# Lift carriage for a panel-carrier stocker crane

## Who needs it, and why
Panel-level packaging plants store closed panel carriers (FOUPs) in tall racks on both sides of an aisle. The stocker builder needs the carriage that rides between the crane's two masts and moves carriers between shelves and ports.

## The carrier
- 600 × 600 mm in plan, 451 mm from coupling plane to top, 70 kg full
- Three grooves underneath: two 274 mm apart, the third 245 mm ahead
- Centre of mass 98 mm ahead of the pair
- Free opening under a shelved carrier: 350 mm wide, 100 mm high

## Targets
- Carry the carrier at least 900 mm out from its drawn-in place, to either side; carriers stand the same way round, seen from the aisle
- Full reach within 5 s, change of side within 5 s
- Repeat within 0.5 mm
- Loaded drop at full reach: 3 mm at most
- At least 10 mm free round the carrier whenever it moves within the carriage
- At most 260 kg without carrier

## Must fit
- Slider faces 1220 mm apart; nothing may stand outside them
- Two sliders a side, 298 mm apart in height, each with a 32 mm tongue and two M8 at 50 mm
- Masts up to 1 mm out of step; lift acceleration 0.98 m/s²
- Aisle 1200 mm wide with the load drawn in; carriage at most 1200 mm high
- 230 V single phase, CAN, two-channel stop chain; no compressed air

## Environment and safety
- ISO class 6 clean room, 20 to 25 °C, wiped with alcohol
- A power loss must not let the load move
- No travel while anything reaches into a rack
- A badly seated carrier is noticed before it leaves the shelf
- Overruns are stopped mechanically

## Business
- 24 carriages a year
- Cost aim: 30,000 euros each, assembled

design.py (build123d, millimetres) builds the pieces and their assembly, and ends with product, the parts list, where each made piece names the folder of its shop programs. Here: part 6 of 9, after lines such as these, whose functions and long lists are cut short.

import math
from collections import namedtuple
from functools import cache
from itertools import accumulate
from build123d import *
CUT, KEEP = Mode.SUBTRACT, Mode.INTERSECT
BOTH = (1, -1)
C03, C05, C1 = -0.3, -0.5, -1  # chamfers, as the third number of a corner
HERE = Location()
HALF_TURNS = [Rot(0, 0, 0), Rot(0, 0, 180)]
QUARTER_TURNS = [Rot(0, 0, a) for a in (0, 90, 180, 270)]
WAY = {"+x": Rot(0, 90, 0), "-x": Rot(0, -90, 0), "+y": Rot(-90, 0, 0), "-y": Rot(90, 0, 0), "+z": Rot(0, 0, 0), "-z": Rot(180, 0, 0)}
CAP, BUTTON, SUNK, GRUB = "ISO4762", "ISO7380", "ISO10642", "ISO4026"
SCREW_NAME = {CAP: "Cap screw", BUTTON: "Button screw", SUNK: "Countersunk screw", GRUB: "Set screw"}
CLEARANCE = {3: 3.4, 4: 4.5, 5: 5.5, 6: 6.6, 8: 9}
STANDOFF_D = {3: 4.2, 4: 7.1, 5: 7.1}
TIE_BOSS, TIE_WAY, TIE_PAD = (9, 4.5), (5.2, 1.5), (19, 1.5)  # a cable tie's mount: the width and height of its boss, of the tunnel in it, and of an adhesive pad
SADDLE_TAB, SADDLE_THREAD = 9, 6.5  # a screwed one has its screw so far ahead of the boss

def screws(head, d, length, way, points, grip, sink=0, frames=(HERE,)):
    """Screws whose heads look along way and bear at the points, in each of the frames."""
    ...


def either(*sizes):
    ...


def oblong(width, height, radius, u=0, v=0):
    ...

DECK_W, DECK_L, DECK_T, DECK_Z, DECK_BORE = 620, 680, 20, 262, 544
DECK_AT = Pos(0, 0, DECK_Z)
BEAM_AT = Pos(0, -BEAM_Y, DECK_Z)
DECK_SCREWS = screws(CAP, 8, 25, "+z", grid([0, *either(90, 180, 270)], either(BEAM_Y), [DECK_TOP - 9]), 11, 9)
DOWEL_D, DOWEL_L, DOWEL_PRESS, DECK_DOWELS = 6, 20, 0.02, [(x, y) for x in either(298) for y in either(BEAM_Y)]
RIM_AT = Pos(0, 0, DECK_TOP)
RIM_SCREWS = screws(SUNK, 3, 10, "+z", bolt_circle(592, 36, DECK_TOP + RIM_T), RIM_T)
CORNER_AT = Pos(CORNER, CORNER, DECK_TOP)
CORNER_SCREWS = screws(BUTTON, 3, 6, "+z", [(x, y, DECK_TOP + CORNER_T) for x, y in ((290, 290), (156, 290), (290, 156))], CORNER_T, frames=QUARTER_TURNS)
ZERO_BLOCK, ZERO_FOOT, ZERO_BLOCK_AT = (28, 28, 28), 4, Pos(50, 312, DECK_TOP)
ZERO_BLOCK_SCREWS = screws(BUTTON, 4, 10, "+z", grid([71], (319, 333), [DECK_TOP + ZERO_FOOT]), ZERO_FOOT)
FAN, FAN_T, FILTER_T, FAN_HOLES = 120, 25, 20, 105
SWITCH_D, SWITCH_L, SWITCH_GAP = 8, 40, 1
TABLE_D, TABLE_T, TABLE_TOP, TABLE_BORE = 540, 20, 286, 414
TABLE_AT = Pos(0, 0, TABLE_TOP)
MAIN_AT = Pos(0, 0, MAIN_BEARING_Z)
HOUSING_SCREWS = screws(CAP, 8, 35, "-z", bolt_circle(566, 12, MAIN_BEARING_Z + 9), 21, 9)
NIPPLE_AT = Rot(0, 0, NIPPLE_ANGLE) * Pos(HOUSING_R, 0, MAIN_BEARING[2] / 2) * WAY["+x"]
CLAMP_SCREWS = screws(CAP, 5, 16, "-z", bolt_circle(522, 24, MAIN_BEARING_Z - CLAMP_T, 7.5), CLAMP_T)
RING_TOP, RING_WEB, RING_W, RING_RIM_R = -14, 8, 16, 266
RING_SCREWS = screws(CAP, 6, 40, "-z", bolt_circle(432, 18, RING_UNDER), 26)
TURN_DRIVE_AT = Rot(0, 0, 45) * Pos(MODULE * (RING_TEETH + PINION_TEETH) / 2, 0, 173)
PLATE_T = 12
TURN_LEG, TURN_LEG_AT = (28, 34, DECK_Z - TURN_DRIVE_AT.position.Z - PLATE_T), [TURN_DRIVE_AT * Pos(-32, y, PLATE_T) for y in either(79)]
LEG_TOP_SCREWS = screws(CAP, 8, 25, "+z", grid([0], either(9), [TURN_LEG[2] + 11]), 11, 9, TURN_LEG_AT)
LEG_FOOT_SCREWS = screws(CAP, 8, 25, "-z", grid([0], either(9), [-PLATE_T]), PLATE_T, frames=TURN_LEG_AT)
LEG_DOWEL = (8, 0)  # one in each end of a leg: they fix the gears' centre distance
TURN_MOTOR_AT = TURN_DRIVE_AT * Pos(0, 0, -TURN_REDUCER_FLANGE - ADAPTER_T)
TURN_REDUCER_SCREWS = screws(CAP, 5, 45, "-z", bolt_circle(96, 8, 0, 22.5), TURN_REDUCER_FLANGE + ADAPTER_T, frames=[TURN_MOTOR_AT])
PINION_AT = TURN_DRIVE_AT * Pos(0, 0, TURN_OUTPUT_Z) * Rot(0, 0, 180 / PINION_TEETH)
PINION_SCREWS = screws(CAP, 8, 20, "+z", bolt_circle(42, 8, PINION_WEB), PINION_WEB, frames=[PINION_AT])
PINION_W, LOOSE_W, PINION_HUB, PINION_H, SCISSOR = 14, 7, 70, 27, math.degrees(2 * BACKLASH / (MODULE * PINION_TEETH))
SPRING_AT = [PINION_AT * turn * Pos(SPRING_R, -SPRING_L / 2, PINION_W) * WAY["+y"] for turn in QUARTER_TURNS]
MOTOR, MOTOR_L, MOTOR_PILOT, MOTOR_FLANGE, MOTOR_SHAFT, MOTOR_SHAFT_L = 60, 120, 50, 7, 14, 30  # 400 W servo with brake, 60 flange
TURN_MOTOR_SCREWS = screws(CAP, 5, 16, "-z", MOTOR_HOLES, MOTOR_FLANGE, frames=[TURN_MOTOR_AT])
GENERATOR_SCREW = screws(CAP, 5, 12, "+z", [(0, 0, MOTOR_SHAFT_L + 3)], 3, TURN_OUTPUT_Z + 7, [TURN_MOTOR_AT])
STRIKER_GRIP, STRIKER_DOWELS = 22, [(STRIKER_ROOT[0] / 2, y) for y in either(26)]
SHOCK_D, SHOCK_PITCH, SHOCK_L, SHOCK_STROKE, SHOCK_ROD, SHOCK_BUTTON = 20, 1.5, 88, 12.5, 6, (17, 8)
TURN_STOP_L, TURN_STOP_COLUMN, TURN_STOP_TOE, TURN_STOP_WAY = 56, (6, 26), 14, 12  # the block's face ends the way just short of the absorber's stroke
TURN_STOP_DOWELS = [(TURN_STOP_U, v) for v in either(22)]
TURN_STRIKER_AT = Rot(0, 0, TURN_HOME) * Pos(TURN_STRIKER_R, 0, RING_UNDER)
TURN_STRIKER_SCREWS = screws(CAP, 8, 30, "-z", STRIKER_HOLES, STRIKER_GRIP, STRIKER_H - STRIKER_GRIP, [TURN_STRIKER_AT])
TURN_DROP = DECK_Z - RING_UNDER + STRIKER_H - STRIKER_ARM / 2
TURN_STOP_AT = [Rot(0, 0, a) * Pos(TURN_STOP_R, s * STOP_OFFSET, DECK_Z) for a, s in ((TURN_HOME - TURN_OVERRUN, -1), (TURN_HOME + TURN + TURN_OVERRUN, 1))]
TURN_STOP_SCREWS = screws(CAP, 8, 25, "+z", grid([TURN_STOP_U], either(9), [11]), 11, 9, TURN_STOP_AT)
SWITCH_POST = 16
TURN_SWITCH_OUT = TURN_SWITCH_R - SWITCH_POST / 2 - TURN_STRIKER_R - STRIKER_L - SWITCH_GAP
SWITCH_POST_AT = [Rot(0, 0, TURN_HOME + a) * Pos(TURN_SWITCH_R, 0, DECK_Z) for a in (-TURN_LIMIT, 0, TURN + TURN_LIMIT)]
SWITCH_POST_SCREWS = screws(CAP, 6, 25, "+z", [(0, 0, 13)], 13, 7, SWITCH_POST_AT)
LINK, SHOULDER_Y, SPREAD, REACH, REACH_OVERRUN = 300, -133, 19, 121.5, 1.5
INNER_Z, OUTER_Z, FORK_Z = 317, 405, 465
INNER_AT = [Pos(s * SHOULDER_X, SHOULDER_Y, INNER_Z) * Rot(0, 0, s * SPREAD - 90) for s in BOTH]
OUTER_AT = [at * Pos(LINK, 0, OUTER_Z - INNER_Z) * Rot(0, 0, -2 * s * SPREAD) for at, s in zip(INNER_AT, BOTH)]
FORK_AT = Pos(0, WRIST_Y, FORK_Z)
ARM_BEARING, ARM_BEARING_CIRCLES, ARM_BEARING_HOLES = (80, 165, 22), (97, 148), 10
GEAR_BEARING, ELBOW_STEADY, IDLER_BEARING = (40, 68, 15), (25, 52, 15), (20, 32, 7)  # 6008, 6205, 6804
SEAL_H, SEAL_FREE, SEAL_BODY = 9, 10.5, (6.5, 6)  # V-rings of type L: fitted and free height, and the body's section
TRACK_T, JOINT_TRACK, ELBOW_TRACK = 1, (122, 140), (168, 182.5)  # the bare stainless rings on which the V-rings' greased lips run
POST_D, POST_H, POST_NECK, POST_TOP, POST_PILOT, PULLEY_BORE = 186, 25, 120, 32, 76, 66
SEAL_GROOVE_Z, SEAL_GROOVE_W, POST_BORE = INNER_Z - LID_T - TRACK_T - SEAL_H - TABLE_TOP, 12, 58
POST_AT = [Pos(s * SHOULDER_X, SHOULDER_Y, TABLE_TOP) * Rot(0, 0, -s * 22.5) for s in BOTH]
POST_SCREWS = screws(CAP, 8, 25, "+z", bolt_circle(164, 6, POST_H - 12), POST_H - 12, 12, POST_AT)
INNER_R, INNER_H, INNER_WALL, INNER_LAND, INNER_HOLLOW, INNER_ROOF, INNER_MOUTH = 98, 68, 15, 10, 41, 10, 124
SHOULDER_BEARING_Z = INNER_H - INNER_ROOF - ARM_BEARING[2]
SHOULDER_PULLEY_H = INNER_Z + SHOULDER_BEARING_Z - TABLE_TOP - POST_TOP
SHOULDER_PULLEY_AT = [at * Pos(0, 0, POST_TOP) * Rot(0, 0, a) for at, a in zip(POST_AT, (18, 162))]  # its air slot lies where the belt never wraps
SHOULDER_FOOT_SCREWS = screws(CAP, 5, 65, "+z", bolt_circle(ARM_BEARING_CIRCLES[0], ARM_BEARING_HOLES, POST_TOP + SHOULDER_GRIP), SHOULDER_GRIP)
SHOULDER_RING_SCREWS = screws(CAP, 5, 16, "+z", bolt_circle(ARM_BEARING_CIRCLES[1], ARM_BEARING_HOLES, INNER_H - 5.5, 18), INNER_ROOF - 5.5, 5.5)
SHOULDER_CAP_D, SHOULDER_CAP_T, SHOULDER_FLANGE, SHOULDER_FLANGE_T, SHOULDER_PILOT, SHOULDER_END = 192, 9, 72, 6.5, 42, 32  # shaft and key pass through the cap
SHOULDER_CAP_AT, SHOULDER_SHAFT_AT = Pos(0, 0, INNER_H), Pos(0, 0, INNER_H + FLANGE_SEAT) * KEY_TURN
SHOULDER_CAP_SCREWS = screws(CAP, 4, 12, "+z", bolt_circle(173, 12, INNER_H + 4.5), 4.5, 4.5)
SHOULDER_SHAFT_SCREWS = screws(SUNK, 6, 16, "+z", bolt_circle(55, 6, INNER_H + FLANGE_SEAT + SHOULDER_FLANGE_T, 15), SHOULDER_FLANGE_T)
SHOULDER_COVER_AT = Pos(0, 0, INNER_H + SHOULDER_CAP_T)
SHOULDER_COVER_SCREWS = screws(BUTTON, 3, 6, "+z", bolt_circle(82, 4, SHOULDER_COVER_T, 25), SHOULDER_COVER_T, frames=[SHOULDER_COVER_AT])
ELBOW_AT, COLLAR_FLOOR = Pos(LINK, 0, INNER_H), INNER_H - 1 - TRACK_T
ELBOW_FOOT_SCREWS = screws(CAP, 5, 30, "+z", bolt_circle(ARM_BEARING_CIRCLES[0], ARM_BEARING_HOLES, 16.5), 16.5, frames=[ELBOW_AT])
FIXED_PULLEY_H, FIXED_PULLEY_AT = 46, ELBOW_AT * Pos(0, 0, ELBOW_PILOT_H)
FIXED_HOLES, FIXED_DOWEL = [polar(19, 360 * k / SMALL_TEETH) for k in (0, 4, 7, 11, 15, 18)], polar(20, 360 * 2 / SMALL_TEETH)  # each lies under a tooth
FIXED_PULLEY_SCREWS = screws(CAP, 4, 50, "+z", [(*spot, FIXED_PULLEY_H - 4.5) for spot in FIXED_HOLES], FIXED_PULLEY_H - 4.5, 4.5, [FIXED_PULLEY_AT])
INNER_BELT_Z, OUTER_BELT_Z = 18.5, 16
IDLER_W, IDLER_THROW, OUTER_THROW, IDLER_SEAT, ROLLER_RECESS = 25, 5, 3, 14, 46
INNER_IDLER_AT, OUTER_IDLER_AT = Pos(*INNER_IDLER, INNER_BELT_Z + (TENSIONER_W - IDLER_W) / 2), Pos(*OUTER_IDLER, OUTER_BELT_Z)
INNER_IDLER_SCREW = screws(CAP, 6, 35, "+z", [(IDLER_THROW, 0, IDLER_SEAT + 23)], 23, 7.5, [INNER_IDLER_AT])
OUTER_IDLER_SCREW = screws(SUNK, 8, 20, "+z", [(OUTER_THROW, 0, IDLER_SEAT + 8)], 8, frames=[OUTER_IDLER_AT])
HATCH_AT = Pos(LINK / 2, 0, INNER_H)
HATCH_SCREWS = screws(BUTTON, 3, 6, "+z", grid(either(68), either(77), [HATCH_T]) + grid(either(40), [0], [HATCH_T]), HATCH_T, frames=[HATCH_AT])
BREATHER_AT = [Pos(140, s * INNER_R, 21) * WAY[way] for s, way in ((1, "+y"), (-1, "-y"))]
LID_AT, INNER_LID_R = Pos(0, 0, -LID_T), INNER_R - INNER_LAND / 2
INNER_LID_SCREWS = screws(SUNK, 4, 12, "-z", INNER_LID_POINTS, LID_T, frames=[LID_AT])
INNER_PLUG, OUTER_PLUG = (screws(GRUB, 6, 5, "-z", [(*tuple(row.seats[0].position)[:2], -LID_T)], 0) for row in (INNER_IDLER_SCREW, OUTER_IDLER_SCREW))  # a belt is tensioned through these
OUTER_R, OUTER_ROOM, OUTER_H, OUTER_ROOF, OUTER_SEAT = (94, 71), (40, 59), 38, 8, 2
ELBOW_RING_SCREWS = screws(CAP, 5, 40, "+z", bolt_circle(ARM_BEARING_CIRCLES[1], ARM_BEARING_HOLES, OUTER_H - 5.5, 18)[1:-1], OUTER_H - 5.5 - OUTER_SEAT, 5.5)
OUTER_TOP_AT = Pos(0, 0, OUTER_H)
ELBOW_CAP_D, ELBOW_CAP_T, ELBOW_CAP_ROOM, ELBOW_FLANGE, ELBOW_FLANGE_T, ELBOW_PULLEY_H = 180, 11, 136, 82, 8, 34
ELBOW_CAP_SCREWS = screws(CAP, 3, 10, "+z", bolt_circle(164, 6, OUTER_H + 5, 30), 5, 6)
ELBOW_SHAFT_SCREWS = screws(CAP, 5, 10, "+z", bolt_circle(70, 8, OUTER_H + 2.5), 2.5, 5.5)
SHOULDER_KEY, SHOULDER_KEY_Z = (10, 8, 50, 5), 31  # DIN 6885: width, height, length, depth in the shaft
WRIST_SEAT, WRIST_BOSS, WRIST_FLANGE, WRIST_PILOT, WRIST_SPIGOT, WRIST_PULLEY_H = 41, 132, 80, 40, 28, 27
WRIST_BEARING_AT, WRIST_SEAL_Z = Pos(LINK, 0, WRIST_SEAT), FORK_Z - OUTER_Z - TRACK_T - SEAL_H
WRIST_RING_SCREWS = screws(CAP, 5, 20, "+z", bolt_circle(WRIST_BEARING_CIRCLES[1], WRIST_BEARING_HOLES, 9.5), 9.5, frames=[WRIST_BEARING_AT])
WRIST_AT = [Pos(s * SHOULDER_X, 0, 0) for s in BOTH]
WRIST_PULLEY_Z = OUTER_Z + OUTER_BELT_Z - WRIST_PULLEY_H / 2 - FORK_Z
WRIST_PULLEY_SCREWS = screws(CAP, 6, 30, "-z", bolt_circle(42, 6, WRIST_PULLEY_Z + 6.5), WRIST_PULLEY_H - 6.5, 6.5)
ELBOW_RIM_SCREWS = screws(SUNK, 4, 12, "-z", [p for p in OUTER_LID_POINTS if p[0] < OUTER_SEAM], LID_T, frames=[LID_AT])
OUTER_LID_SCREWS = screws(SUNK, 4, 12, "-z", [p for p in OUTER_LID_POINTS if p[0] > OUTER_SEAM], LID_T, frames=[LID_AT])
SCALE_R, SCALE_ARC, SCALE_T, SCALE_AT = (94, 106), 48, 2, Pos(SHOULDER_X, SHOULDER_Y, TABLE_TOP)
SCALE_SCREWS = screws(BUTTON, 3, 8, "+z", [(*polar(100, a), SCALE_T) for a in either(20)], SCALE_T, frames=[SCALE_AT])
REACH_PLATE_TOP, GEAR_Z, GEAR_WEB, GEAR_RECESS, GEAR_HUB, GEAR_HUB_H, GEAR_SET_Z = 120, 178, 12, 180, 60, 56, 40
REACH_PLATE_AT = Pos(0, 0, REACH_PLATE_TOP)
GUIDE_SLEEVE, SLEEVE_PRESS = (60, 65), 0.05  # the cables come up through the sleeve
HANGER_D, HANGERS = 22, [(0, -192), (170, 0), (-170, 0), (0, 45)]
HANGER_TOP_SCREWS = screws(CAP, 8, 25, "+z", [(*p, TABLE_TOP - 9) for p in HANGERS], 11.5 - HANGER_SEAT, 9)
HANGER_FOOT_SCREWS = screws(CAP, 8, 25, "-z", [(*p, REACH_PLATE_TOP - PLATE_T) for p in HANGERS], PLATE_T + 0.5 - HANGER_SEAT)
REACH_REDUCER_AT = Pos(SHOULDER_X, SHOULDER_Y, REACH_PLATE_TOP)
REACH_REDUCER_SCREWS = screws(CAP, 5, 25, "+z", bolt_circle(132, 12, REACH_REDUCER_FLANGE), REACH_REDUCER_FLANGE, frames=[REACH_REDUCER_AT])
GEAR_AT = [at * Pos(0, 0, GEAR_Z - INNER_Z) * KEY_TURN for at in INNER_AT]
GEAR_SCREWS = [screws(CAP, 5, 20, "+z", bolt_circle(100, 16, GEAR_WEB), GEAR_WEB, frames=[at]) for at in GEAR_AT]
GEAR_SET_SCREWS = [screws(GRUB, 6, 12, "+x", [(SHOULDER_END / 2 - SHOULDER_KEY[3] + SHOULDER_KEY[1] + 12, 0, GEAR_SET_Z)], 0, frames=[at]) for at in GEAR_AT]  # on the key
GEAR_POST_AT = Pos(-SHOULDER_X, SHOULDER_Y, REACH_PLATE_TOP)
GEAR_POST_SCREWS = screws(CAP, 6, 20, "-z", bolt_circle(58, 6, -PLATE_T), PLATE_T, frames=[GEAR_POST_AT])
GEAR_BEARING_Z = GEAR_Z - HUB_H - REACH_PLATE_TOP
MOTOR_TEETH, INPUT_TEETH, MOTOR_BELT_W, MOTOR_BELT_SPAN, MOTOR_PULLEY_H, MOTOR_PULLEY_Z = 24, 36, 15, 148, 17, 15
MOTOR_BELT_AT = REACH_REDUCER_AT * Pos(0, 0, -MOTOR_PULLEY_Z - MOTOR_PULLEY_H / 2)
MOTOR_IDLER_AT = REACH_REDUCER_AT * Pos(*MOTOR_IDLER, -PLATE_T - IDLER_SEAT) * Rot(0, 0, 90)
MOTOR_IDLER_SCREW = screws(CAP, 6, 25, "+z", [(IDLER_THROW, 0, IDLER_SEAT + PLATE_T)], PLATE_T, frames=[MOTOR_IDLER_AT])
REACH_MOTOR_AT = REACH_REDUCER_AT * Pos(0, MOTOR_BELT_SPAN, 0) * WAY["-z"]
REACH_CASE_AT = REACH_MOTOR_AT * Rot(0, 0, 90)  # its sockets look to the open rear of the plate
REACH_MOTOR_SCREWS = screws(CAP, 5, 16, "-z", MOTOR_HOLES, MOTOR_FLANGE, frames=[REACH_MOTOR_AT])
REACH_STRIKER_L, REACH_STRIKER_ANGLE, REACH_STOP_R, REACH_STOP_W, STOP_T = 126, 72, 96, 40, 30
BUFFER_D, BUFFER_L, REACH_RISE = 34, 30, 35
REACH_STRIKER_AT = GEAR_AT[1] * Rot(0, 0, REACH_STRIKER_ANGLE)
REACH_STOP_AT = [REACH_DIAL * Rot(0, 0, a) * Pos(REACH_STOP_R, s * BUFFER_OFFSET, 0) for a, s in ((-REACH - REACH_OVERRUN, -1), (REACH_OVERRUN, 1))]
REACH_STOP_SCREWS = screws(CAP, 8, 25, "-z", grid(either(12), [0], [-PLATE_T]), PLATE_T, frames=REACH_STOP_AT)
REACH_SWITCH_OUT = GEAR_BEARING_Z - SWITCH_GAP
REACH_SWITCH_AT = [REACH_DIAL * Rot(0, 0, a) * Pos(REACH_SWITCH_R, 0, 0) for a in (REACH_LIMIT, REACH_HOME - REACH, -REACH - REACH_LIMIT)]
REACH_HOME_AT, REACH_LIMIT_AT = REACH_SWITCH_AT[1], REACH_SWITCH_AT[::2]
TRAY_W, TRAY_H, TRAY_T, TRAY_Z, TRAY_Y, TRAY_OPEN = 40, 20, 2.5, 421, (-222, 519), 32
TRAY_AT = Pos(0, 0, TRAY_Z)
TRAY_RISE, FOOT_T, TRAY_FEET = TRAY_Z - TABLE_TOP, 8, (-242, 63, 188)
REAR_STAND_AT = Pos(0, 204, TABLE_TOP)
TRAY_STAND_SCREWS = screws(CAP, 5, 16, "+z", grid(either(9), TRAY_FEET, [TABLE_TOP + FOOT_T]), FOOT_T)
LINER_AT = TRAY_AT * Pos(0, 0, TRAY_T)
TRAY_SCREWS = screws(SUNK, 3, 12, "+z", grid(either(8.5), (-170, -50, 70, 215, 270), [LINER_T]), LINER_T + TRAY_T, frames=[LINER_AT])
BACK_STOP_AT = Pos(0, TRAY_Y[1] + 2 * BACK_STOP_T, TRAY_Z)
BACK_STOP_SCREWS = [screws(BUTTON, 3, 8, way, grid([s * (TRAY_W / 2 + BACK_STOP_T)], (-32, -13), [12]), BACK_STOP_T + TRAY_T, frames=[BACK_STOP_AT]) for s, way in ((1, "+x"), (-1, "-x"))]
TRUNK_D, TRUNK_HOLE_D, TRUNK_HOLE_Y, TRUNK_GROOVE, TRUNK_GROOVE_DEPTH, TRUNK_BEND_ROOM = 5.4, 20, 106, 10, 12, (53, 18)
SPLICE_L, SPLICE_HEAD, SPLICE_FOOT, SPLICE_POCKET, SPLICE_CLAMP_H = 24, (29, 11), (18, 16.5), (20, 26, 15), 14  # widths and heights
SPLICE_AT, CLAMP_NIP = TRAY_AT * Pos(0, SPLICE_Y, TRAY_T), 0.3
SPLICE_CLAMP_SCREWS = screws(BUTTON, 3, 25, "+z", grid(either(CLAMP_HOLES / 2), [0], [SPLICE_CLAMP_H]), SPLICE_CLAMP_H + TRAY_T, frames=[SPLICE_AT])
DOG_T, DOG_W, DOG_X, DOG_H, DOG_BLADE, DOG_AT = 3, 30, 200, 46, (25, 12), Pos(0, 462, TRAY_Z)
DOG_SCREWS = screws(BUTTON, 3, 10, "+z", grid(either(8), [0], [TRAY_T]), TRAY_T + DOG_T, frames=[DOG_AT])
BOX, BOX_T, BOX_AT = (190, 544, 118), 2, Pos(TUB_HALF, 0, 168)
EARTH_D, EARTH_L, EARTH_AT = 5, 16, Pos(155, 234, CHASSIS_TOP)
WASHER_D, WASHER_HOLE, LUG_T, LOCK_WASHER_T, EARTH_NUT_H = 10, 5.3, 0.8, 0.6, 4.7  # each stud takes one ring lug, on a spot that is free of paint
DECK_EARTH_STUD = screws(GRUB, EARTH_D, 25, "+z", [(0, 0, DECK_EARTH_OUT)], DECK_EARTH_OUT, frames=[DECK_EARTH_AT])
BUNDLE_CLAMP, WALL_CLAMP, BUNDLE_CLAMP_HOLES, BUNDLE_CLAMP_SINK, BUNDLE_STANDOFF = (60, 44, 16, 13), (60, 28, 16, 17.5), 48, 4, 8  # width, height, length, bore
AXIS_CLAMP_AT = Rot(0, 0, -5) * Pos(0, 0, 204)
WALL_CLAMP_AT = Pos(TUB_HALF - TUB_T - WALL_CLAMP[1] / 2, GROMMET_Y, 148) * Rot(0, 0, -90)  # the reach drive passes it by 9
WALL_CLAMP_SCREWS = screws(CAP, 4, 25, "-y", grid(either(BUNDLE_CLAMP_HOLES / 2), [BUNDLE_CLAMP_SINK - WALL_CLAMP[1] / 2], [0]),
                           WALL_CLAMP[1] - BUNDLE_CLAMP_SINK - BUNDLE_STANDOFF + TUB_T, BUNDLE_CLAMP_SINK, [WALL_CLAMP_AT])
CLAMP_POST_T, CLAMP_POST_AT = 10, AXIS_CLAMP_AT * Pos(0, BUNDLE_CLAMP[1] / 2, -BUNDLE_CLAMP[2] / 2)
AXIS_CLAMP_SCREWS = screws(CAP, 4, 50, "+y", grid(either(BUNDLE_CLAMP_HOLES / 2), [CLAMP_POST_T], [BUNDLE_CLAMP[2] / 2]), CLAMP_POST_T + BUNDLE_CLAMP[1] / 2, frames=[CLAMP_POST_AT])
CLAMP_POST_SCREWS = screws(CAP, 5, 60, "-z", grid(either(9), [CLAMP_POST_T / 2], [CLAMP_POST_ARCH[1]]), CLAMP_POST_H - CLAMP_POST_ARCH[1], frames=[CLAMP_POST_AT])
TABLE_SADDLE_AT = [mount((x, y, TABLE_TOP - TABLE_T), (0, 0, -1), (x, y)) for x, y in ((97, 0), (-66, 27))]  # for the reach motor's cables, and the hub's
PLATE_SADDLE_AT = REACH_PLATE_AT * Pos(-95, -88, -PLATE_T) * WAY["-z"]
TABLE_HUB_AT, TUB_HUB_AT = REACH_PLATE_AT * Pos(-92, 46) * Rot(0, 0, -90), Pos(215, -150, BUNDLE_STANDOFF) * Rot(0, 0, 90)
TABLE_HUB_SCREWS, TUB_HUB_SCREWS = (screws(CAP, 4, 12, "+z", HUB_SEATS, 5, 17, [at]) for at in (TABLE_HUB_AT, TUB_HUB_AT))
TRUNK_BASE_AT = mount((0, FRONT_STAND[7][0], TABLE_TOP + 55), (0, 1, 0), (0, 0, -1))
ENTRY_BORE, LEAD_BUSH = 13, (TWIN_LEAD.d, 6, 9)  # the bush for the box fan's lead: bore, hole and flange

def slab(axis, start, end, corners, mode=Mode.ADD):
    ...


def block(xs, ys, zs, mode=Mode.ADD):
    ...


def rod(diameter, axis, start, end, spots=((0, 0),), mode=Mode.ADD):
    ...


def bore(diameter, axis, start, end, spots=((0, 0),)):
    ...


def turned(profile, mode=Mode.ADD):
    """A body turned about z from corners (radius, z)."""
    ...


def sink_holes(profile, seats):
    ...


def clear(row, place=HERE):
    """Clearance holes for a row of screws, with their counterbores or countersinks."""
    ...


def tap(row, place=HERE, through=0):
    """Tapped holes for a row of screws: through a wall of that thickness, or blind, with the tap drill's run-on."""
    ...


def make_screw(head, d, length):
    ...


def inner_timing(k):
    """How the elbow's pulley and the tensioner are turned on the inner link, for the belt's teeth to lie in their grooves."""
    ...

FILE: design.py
@cache
def make_guide_sleeve():
    inside, outside = GUIDE_SLEEVE[0] / 2, (GUIDE_SLEEVE[1] + SLEEVE_PRESS) / 2
    with BuildPart() as part:
        turned([(inside, 0, 1.5), (outside, 0, C05), (outside, PLATE_T, C05), (inside, PLATE_T, 1.5)])
    return part.part


def split_clamp(size, row, place):
    """Its screws draw two halves shut on a slit rubber insert, which has a seat for each cable; all is drawn as one, with one bore, simplified. Its foot looks to +y."""
    width, height, length, inside = size
    slab("z", *either(length / 2), oblong(width, height, 2))
    sink_holes([(0, length / 2), (inside / 2 + 2, length / 2), (inside / 2, length / 2 - 3), (inside / 2, 3 - length / 2), (inside / 2 + 2, -length / 2), (0, -length / 2)], [HERE])
    clear(row, place)


@cache
def make_bundle_clamp():
    """It is screwed from the open rear, through its post into threaded inserts in its front half."""
    with BuildPart() as part:
        split_clamp(BUNDLE_CLAMP, AXIS_CLAMP_SCREWS, AXIS_CLAMP_AT)
        tap(AXIS_CLAMP_SCREWS, AXIS_CLAMP_AT, BUNDLE_CLAMP[1] / 2)
    return part.part


@cache
def make_wall_clamp():
    foot = WALL_CLAMP[1] / 2
    with BuildPart() as part:
        split_clamp(WALL_CLAMP, WALL_CLAMP_SCREWS, WALL_CLAMP_AT)
        bore(STANDOFF_D[4] + 0.4, "y", foot - BUNDLE_STANDOFF, foot, [(x, 0) for x in either(BUNDLE_CLAMP_HOLES / 2)])
    return part.part


def tie_boss(y):
    width, height = TIE_BOSS
    slab("z", 0, height, oblong(width, width, 1, 0, y))
    block(either(width / 2), [y + v for v in either(TIE_WAY[0] / 2)], (TIE_PAD[1], TIE_PAD[1] + TIE_WAY[1]), CUT)


@cache
def make_tie_saddle():
    """Its screw is drawn as one with it."""
    with BuildPart() as part:
        slab("z", 0, TIE_PAD[1], oblong(TIE_BOSS[0], TIE_BOSS[0] + SADDLE_TAB, 1, 0, -SADDLE_TAB / 2))
        tie_boss(-SADDLE_TAB)
        with Locations((0, 0, TIE_PAD[1])):
            add(make_screw(BUTTON, 4, SADDLE_THREAD + TIE_PAD[1]))
    return part.part


@cache
def make_tie_base():
    with BuildPart() as part:
        slab("z", 0, TIE_PAD[1], oblong(TIE_PAD[0], TIE_PAD[0], 2))
        tie_boss(0)
    return part.part


@cache
def make_lead_grommet():
    inside, hole, flange = (d / 2 for d in LEAD_BUSH)
    with BuildPart() as part:
        turned([(inside, 0), (hole, 0), (hole, BOX_T), (flange, BOX_T), (flange, 2 * BOX_T, 1), (inside, 2 * BOX_T)])
    return part.part


@cache
def make_flat_cable_splice():
    """The flat cable's pairs enter the back of its head, and the trunk the back of its foot."""
    with BuildPart() as part:
        slab("y", *either(SPLICE_L / 2), oblong(*SPLICE_HEAD, 1.5, 0, SPLICE_HEAD[1] / 2))
        slab("z", -SPLICE_FOOT[1], 0, oblong(SPLICE_FOOT[0], SPLICE_L, 3))
    return part.part


@cache
def make_earth_stud():
    with BuildPart() as part:
        turned([(0, 0), (EARTH_D / 2, 0), (EARTH_D / 2, EARTH_L, C05), (0, EARTH_L)])
    return part.part


@cache
def make_deck_earth_stud():
    r, length = EARTH_D / 2, DECK_EARTH_STUD.length
    with BuildPart() as part:
        turned([(0, 0), (r, 0), (r, -length, C05), (0, -length)])
    return part.part


@cache
def make_filter(size, thickness, holes, hole):
    with BuildPart() as part:
        slab("z", 0, thickness, oblong(size, size, 4))
        for z in (0, thickness - 2):
            slab("z", z, z + 2, oblong(holes - 7, holes - 7, 8), CUT)
        bore(hole, "z", 0, thickness, [(x, y) for x in either(holes / 2) for y in either(holes / 2)])
    return part.part


@cache
def make_fan(size, holes):
    with BuildPart() as part:
        slab("z", 0, FAN_T, oblong(size, size, 4))
        bore(size - 5, "z", 0, FAN_T)
        rod(0.37 * size, "z", 0, FAN_T - 2)
        block(either(size / 2 - 1), either(3), (0, 3))
        block(either(3), either(size / 2 - 1), (0, 3))
        with Locations((0, 0, 13)), PolarLocations(0.3 * size, 7):
            Box(0.3 * size, 0.18 * size, 1.5, rotation=(35, 0, 0))
        bore(CLEARANCE[4], "z", 0, FAN_T, [(x, y) for x in either(holes / 2) for y in either(holes / 2)])
    return part.part


# ================================================================ where each copy goes, in the order of assembly
PLACES, BODIES, JOINS, FASTENERS = {}, {"frame": []}, [], {}


def facing(place):
    """The way in which a place's z axis points."""
    return [round(v, 6) for v in place.z_axis.direction]


def fastener(row):
    """Enters a row's screw in the parts list, and gives its name."""
    piece = f"{SCREW_NAME[row.head]} M{row.d}x{row.length}"
    FASTENERS[piece] = {"bought": f"{row.head} M{row.d}x{row.length}", "material": "stainless steel 304", "finish": "blackened steel"}
    return piece


class Bench:
    """The assembly steps of one module. Places and ways are given in the module's frame."""

    def __init__(self, frame=HERE, body="frame", steps=None):
        self.frame, self.body, self.steps = frame, body, [] if steps is None else steps

    def on(self, frame, body):
        """The same run of steps, carried on in another frame and body."""
        return Bench(frame, body, self.steps)

    def copy(self, piece, place, body=None):
        PLACES.setdefault(piece, []).append(self.frame * place)
        name = f"{piece}-{len(PLACES[piece])}"
        BODIES.setdefault(body or self.body, []).append(name)
        return name

    def step(self, names, way, travel, turn=HERE):
        self.steps.append({"put": names, "from": facing(self.frame * turn * WAY[way]), "travel": travel})

    def lead(self, name, *moves, turn=HERE):
        """Puts on a copy or a module by several moves, which are given from its place outward."""
        place = self.frame * turn
        self.steps.append({"put": [name], "path": [[round(v, 3) for v in (place * Pos(*move)).position - place.position] for move in moves]})

    def put(self, piece, places, way="+z", travel=80, body=None, join=None, own=False):
        """Puts on copies of a piece; own: the way is that of each copy, not of the module."""
        places = places if isinstance(places, list) else [places]
        names = [self.copy(piece, place, body) for place in places]
        for name, place in zip(names, places):
            self.step([name], way, travel, place if own else HERE)
            if join:
                JOINS.append([name, *join])
        return names[-1]

    def unit(self, parts, way="+z", travel=80):
        """Puts on the parts (piece, place, body) of one bought unit together."""
        names = [self.copy(*part) for part in parts]
        self.step(names, way, travel)
        return names

    def screw(self, *rows):
        for row in rows:
            piece, ways = fastener(row), {}
            for seat in row.seats:
                ways.setdefault(tuple(facing(self.frame * seat)), []).append(self.copy(piece, seat))
            self.steps += [{"put": names, "from": list(way), "travel": row.length + row.sink + 2} for way, names in ways.items()]

    def bolt(self, *rows):
        """Screws that pass through thin sheet into lock nuts."""
        self.screw(*rows)
        self.put("Lock nut", [seat * Pos(0, 0, -row.grip) * Rot(180, 0, 90) for row in rows for seat in row.seats], travel=10, own=True)

    def saddles(self, places):
        self.put("Tie saddle", places, travel=SADDLE_THREAD + 2, own=True)

    def bases(self, places, other):
        """Sticks tie bases on another copy."""
        self.put("Tie base", places, travel=10, join=(other, "glue"), own=True)

    def take(self, name, module, way, travel):
        """Puts on a module that was built aside."""
        self.steps.append({"group": name, "steps": module.steps})
        self.step(["@" + name], way, travel)

    def dowelled(self, piece, place, dowels, fittings=()):
        """Puts on a piece from below, with its dowels (place, way) pressed in and its fittings (piece, place, travel) screwed on before."""
        module = Bench(self.frame, self.body)
        name = module.put(piece, place)
        for at, way in dowels:
            module.put("Dowel", place * at, way, join=(name, "press"))
        for fitting, at, travel in fittings:
            module.put(fitting, place * at, travel=travel, own=True)
        self.take(f"{name} with dowels", module, "-z", 80)

    def earth(self, place):
        """Clamps an earth wire's lug on its stud, under a toothed washer and a nut."""
        for piece, z in (("Lock washer", LUG_T), ("Earth nut", LUG_T + LOCK_WASHER_T)):
            self.put(piece, place * Pos(0, 0, z), travel=20, own=True)

    def switch(self, face, stand_out):
        """A proximity switch that stands out of a face, with its lock nut."""
        self.put("Proximity switch", face * Pos(0, 0, stand_out), travel=SWITCH_L, own=True)
        self.put("Switch nut", face, travel=stand_out + 2, own=True)


def build_deck(line):
    for turn in HALF_TURNS:
        beam = line.put("Cross beam", turn * BEAM_AT)
        line.put("Dowel", [turn * Pos(x, y, DECK_Z - DOWEL_L / 2) for x, y in DECK_DOWELS if y < 0], join=(beam, "press"))
    line.put("Deck", DECK_AT)
    line.screw(DECK_SCREWS)
    line.put("Bearing housing", MAIN_AT, "-z", 200)
    line.screw(HOUSING_SCREWS)
    line.put("Grease nipple", MAIN_AT * NIPPLE_AT, travel=10, own=True)
    for at in TURN_LEG_AT:
        line.dowelled("Turn leg", at, [(Pos(*LEG_DOWEL, z - DOWEL_L / 2), way) for z, way in ((0, "-z"), (TURN_LEG[2], "+z"))])
    line.put("Switch post", SWITCH_POST_AT, "-z")
    line.screw(LEG_TOP_SCREWS, SWITCH_POST_SCREWS)
    for at in SWITCH_POST_AT:
        line.switch(at * Pos(-SWITCH_POST / 2, 0, -TURN_DROP) * WAY["-x"], TURN_SWITCH_OUT)
    line.unit([("Main bearing outer", MAIN_AT, "frame"), ("Main bearing inner", MAIN_AT, "table")], "-z", 200)
    line.put("Clamp ring", MAIN_AT, "-z", 200)
    line.screw(CLAMP_SCREWS)


def build_turntable(line):
    table = Bench(body="table")
    top = table.put("Turntable", TABLE_AT)
    table.put("Table seal", Pos(0, 0, DECK_Z + SEAL_H) * WAY["-z"], "-z", join=(top, "press"))  # stretched on
    table.saddles(TABLE_SADDLE_AT)
    line = line.on(HERE, "table")
    line.take("turntable", table, "+z", 100)
    line.put("Ring gear", MAIN_AT, "-z", 200)
    line.screw(RING_SCREWS)
    line.dowelled("Striker", TURN_STRIKER_AT, [(Pos(*spot, RING_WEB - DOWEL_L), "+z") for spot in STRIKER_DOWELS])
    line.screw(TURN_STRIKER_SCREWS)
    line.put("Clamp post", CLAMP_POST_AT, "-z")
    line.screw(CLAMP_POST_SCREWS)
    line.put("Hanger post", [Pos(*p, REACH_PLATE_TOP) for p in HANGERS], "-z", 200)
    line.screw(HANGER_TOP_SCREWS)


def build_turn_drive(line):
    motor = Bench()
    motor.unit([("Motor case", TURN_MOTOR_AT, "frame"), ("Motor shaft", TURN_MOTOR_AT, "turn rotor")])
    motor.put("Motor adapter", TURN_MOTOR_AT)
    motor.screw(TURN_MOTOR_SCREWS)
    drive = Bench()
    drive.put("Turn plate", TURN_DRIVE_AT)
    drive.unit([("Turn reducer case", TURN_DRIVE_AT, "frame"), ("Turn reducer output", PINION_AT, "pinion"), ("Wave generator", TURN_MOTOR_AT, "turn rotor")], "-z")
    drive.take("turn motor", motor, "-z", 80)
    drive.screw(TURN_REDUCER_SCREWS)
    drive.on(HERE, "turn rotor").screw(GENERATOR_SCREW)
    pinion = drive.on(HERE, "pinion")
    name = pinion.put("Turn pinion", PINION_AT)
    pinion.screw(PINION_SCREWS)
    pinion.put("Scissor spring", SPRING_AT)
    pinion.put("Scissor wheel", PINION_AT)
    pinion.put("Circlip", PINION_AT * Pos(0, 0, PINION_W + LOOSE_W + 0.05), join=(name, "snap"))
    line.take("turn drive", drive, "-z", 200)
    for at, way in zip(TURN_STOP_AT, ("+y", "-y")):
        axis = Pos(0, 0, -TURN_DROP) * WAY[way]
        absorber = [("Shock absorber", axis * Pos(0, 0, TURN_STOP_L / 2 + TURN_STOP_WAY), SHOCK_L), ("Thin nut M20", axis * Pos(0, 0, -TURN_STOP_L / 2) * WAY["-z"], 22)]
        line.dowelled("Turn stop", at, [(Pos(*spot, -DOWEL_L / 2), "+z") for spot in TURN_STOP_DOWELS], absorber)
    line.screw(LEG_FOOT_SCREWS, TURN_STOP_SCREWS)
    line.put("Rim ring", RIM_AT)
    line.put("Corner cover", [turn * CORNER_AT for turn in QUARTER_TURNS])
    line.put("Zero block", ZERO_BLOCK_AT)
    line.screw(RIM_SCREWS, CORNER_SCREWS, ZERO_BLOCK_SCREWS)


def build_idler(link, piece, axle, at, screw, aside, turn=HERE):
    """The idler comes up beside its slack belt, and is then pushed across into it."""
    idler, body = Bench(link.frame * at, link.body), f"{link.body} idler"
    roller = idler.put(piece, turn, body=body)
    rings = [idler.unit([("Idler bearing outer", Pos(0, 0, z), body), ("Idler bearing inner", Pos(0, 0, z), link.body)], way, 20)
             for z, way in ((IDLER_W / 2 - IDLER_BEARING[2], "+z"), (-IDLER_W / 2, "-z"))]
    stud = idler.put(axle, HERE, "-z")
    for outer, inner in rings:
        JOINS.extend([[outer, roller, "press"], [inner, stud, "press"]])
    link.steps.append({"group": body, "steps": idler.steps})
    link.lead("@" + body, (0, -aside, 0), (0, 0, -80), turn=at)
    link.screw(screw)


def build_outer_link(k, hand):
    link = Bench(OUTER_AT[k], f"{hand} outer")
    wrist = link.on(FORK_AT * WRIST_AT[k], "fork")
    link.put("Outer link", HERE)
    ring = link.copy("Wrist bearing outer", WRIST_BEARING_AT)
    link.step([ring, wrist.copy("Wrist bearing inner", Pos(0, 0, OUTER_Z + WRIST_SEAT - FORK_Z))], "+z", 40)
    link.screw(WRIST_RING_SCREWS)
    link.put("Joint seal", Pos(LINK, 0, WRIST_SEAL_Z), join=(ring, "press"))  # stretched on
    wrist.put("Wrist shaft", HERE)
    wrist.put("Wrist pulley", Pos(0, 0, WRIST_PULLEY_Z), "-z")
    wrist.screw(WRIST_PULLEY_SCREWS)
    link.put(OUTER_BELTS[k], Pos(0, 0, OUTER_BELT_Z), "-z")
    link.put("Outer gasket", HERE, "-z")
    link.put("Elbow rim", LID_AT, "-z")
    link.screw(ELBOW_RIM_SCREWS)
    return link

def build_arm(k, hand):
    """The outer link goes on open from below, so that a hand leads its belt on to the fixed pulley."""
    arm = Bench(INNER_AT[k], f"{hand} inner")
    post, outer = arm.on(POST_AT[k], "table"), arm.on(OUTER_AT[k], f"{hand} outer")
    link = arm.put("Inner link", HERE)
    arm.step([arm.copy("Arm bearing outer", Pos(0, 0, SHOULDER_BEARING_Z)), post.copy("Arm bearing inner", Pos(0, 0, POST_TOP + SHOULDER_PULLEY_H))], "-z", 80)
    arm.screw(SHOULDER_RING_SCREWS)
    steady_at = Pos(LINK, 0, INNER_HOLLOW)
    steady = arm.unit([("Elbow steady outer", steady_at, arm.body), ("Elbow steady inner", steady_at, outer.body)], "-z")
    arm.put("Elbow seal track", Pos(LINK, 0, COLLAR_FLOOR), join=(link, "glue"))
    arm.put("Dowel", FIXED_PULLEY_AT * Pos(*FIXED_DOWEL, -DOWEL_L / 2), join=(link, "press"))
    elbow = Bench(OUTER_AT[k] * Pos(0, 0, OUTER_SEAT - ARM_BEARING[2]), outer.body)
    ring = elbow.copy("Arm bearing outer", HERE)
    elbow.step([ring, arm.copy("Arm bearing inner", ELBOW_AT)], "+z", 40)
    elbow.put("Elbow seal", Pos(0, 0, SEAL_H - 1) * WAY["-z"], "-z", join=(ring, "press"))  # stretched on
    arm.take(f"{hand} elbow bearing", elbow, "+z", 60)
    arm.screw(ELBOW_FOOT_SCREWS)
    arm.take(f"{hand} outer link", build_outer_link(k, hand), "+z", 80)
    arm.put("Fixed pulley", FIXED_PULLEY_AT)
    arm.screw(FIXED_PULLEY_SCREWS)
    shaft = outer.put("Elbow shaft", OUTER_TOP_AT, travel=150)
    outer.screw(ELBOW_SHAFT_SCREWS, ELBOW_RING_SCREWS)  # the shaft centres the link on the steady bearing before the ring is screwed tight
    JOINS.extend([[steady[0], link, "press"], [steady[1], shaft, "press"]])
    outer.put("Elbow cap", OUTER_TOP_AT)
    outer.screw(ELBOW_CAP_SCREWS)
    build_idler(outer, "Outer idler roller", "Outer idler stud", OUTER_IDLER_AT, OUTER_IDLER_SCREW, 4)
    outer.lead(outer.copy("Outer lid", LID_AT), (30, 0, 0), (0, 0, -80))
    outer.screw(OUTER_LID_SCREWS, OUTER_PLUG)
    arm.on(HERE, "table").put("Shoulder pulley", SHOULDER_PULLEY_AT[k], "-z")
    elbow_turn, idler_turn = inner_timing(k)
    pulley_at = Pos(LINK, 0, INNER_BELT_Z - ELBOW_PULLEY_H / 2) * elbow_turn
    pulley = arm.put("Elbow pulley", pulley_at, "-z", body=outer.body)
    lock = arm.put("Locking assembly", pulley_at, "-z", body=outer.body, join=(shaft, "clamp"))
    JOINS.append([lock, pulley, "clamp"])
    arm.put(INNER_BELTS[k], Pos(0, 0, INNER_BELT_Z), "-z")
    build_idler(arm, "Toothed idler", "Idler stud", INNER_IDLER_AT, INNER_IDLER_SCREW, 8, idler_turn)
    arm.put("Link hatch", HATCH_AT)
    arm.screw(HATCH_SCREWS)
    arm.put("Inner gasket", HERE, "-z")
    lid = arm.put("Shoulder lid", LID_AT, "-z")
    arm.put("Joint seal track", LID_AT * Pos(0, 0, -TRACK_T), "-z", join=(lid, "glue"))
    arm.put("Inner lid", LID_AT, "-z")
    arm.screw(INNER_LID_SCREWS, INNER_PLUG, screws(GRUB, 8, 10, "+z", [(0, 0, 0)], 0, frames=[BREATHER_AT[1 - k]]))
    arm.put("Breather", BREATHER_AT[k], own=True)
    return arm


def build_arms(line):
    line = line.on(HERE, "table")
    for at in POST_AT:
        post = line.put("Shoulder post", at)
        line.put("Joint seal", at * Pos(0, 0, SEAL_GROOVE_Z), join=(post, "press"))  # stretched on
    line.put("Zero scale", SCALE_AT)
    line.screw(POST_SCREWS, SCALE_SCREWS)
    for k, hand in enumerate(HANDS):
        line.take(f"{hand} arm", build_arm(k, hand), "+z", 200)
        line.on(POST_AT[k], "table").screw(SHOULDER_FOOT_SCREWS)
        arm = line.on(INNER_AT[k], f"{hand} inner")
        arm.put("Shoulder cap", SHOULDER_CAP_AT)
        shaft = Bench(body=arm.body)
        shaft.put("Shoulder shaft", INNER_AT[k] * SHOULDER_SHAFT_AT)
        shaft.put("Shoulder key", GEAR_AT[k] * Pos(SHOULDER_END / 2 - SHOULDER_KEY[3], 0, SHOULDER_KEY_Z), "+x", 7, own=True)
        arm.take(f"{hand} shoulder shaft", shaft, "+z", 300)
        arm.screw(SHOULDER_SHAFT_SCREWS, SHOULDER_CAP_SCREWS)  # the gear centres the shaft and its cap before the cap is screwed tight
        gear, row = line.on(HERE, arm.body), GEAR_SET_SCREWS[k]
        gear.lead(gear.copy(fastener(row), *row.seats), (90, 0, 0), (0, 0, -60), (110, 0, 0), (0, 0, -200), turn=GEAR_AT[k])  # from below, over the reach plate's edge
        arm.put("Shoulder cover", SHOULDER_COVER_AT)
        arm.screw(SHOULDER_COVER_SCREWS)


def build_pulley(drive, piece, shaft_at, body):
    pulley = Bench(shaft_at * Pos(0, 0, MOTOR_PULLEY_Z), body)
    pulley.put(piece, HERE)
    pulley.screw(screws(GRUB, 5, 8, "-x", [(-MOTOR_SHAFT / 2 - 8, 0, MOTOR_PULLEY_H / 2)], 0))
    drive.take(piece.lower(), pulley, "-z", 40)


def build_left_hub(drive):
    post = drive.put("Gear post", GEAR_POST_AT)
    drive.screw(GEAR_POST_SCREWS)
    hub = Bench(body="left inner")
    striker = hub.put("Reach striker", REACH_STRIKER_AT)
    for z in (GEAR_BEARING_Z + GEAR_BEARING[2], GEAR_BEARING_Z):
        at = GEAR_POST_AT * Pos(0, 0, z)
        outer, inner = hub.unit([("Gear bearing outer", at, hub.body), ("Gear bearing inner", at, drive.body)], "-z", 40)
        JOINS.extend([[outer, striker, "press"], [inner, post, "press"]])
    drive.take("left hub", hub, "+z", 80)


def build_reach_drive(line):
    drive = Bench(body="table")
    plate = drive.put("Reach plate", REACH_PLATE_AT)
    drive.put("Guide sleeve", REACH_PLATE_AT * Pos(0, 0, -PLATE_T), join=(plate, "press"))
    drive.saddles(PLATE_SADDLE_AT)
    drive.put("Switch hub", TABLE_HUB_AT)
    drive.screw(TABLE_HUB_SCREWS)
    for at in REACH_SWITCH_AT:
        drive.switch(at, REACH_SWITCH_OUT)
    drive.put("Switch nut", [at * Pos(0, 0, -PLATE_T) * WAY["-z"] for at in REACH_LIMIT_AT], travel=15, own=True)
    for at in REACH_STOP_AT:
        stop = drive.put("Reach stop", at)
        drive.put("Dowel", at * Pos(0, 0, -DOWEL_L / 2), "-z", join=(stop, "press"))
    drive.put("Reach buffer", [at * Pos(0, s * STOP_T / 2, REACH_RISE) * WAY[way] for at, s, way in zip(REACH_STOP_AT, BOTH, ("+y", "-y"))], travel=18, own=True)
    input_at = REACH_REDUCER_AT * WAY["-z"]
    drive.unit([("Reach reducer case", REACH_REDUCER_AT, "table"), ("Reach reducer output", GEAR_AT[0], "right inner"), ("Reach reducer input", input_at, "reach input")])
    drive.unit([("Motor case", REACH_CASE_AT, "table"), ("Motor shaft", REACH_MOTOR_AT, "reach rotor")])
    drive.screw(REACH_STOP_SCREWS, REACH_REDUCER_SCREWS, REACH_MOTOR_SCREWS)
    build_pulley(drive, "Motor pulley", REACH_MOTOR_AT, "reach rotor")
    drive.put("Motor belt", MOTOR_BELT_AT, "-z")
    build_pulley(drive, "Input pulley", input_at, "reach input")
    build_idler(drive, "Idler roller", "Idler stud", MOTOR_IDLER_AT, MOTOR_IDLER_SCREW, 4)
    build_left_hub(drive)
    for hand, at, row in zip(HANDS, GEAR_AT, GEAR_SCREWS):
        gear = drive.on(HERE, f"{hand} inner")
        gear.put("Shoulder gear", at)
        gear.screw(row)
    line.take("reach drive", drive, "-z", 260)
    line.on(HERE, "table").screw(HANGER_FOOT_SCREWS)


def build_tray(line):
    line = line.on(HERE, "table")
    line.put("Front stand", TABLE_AT, travel=160)
    line.put("Rear stand", REAR_STAND_AT)
    line.screw(*[TRAY_STAND_SCREWS._replace(seats=TRAY_STAND_SCREWS.seats[foot::len(TRAY_FEET)]) for foot in range(len(TRAY_FEET))])
    line.bases(TRUNK_BASE_AT, "Front stand-1")
    line.put("Flat cable splice", SPLICE_AT)
    line.put("Trunk grommet", Pos(0, TRUNK_HOLE_Y, TABLE_TOP - TABLE_T), travel=TABLE_T + 2, join=("Turntable-1", "glue"))
    line.lead(line.copy("Cable tray", TRAY_AT), (0, TRAY_OPEN, 0), (0, 0, 80))  # it covers the trunk, and slides under the splice's head
    line.put("Back stop", BACK_STOP_AT, "+y")
    line.put("Home dog", DOG_AT, "-z", 40)
    line.bolt(*BACK_STOP_SCREWS, DOG_SCREWS)
    line.put("Tray liner", LINER_AT)
    line.put("Splice clamp", SPLICE_AT)
    line.screw(TRAY_SCREWS)
    line.bolt(SPLICE_CLAMP_SCREWS)
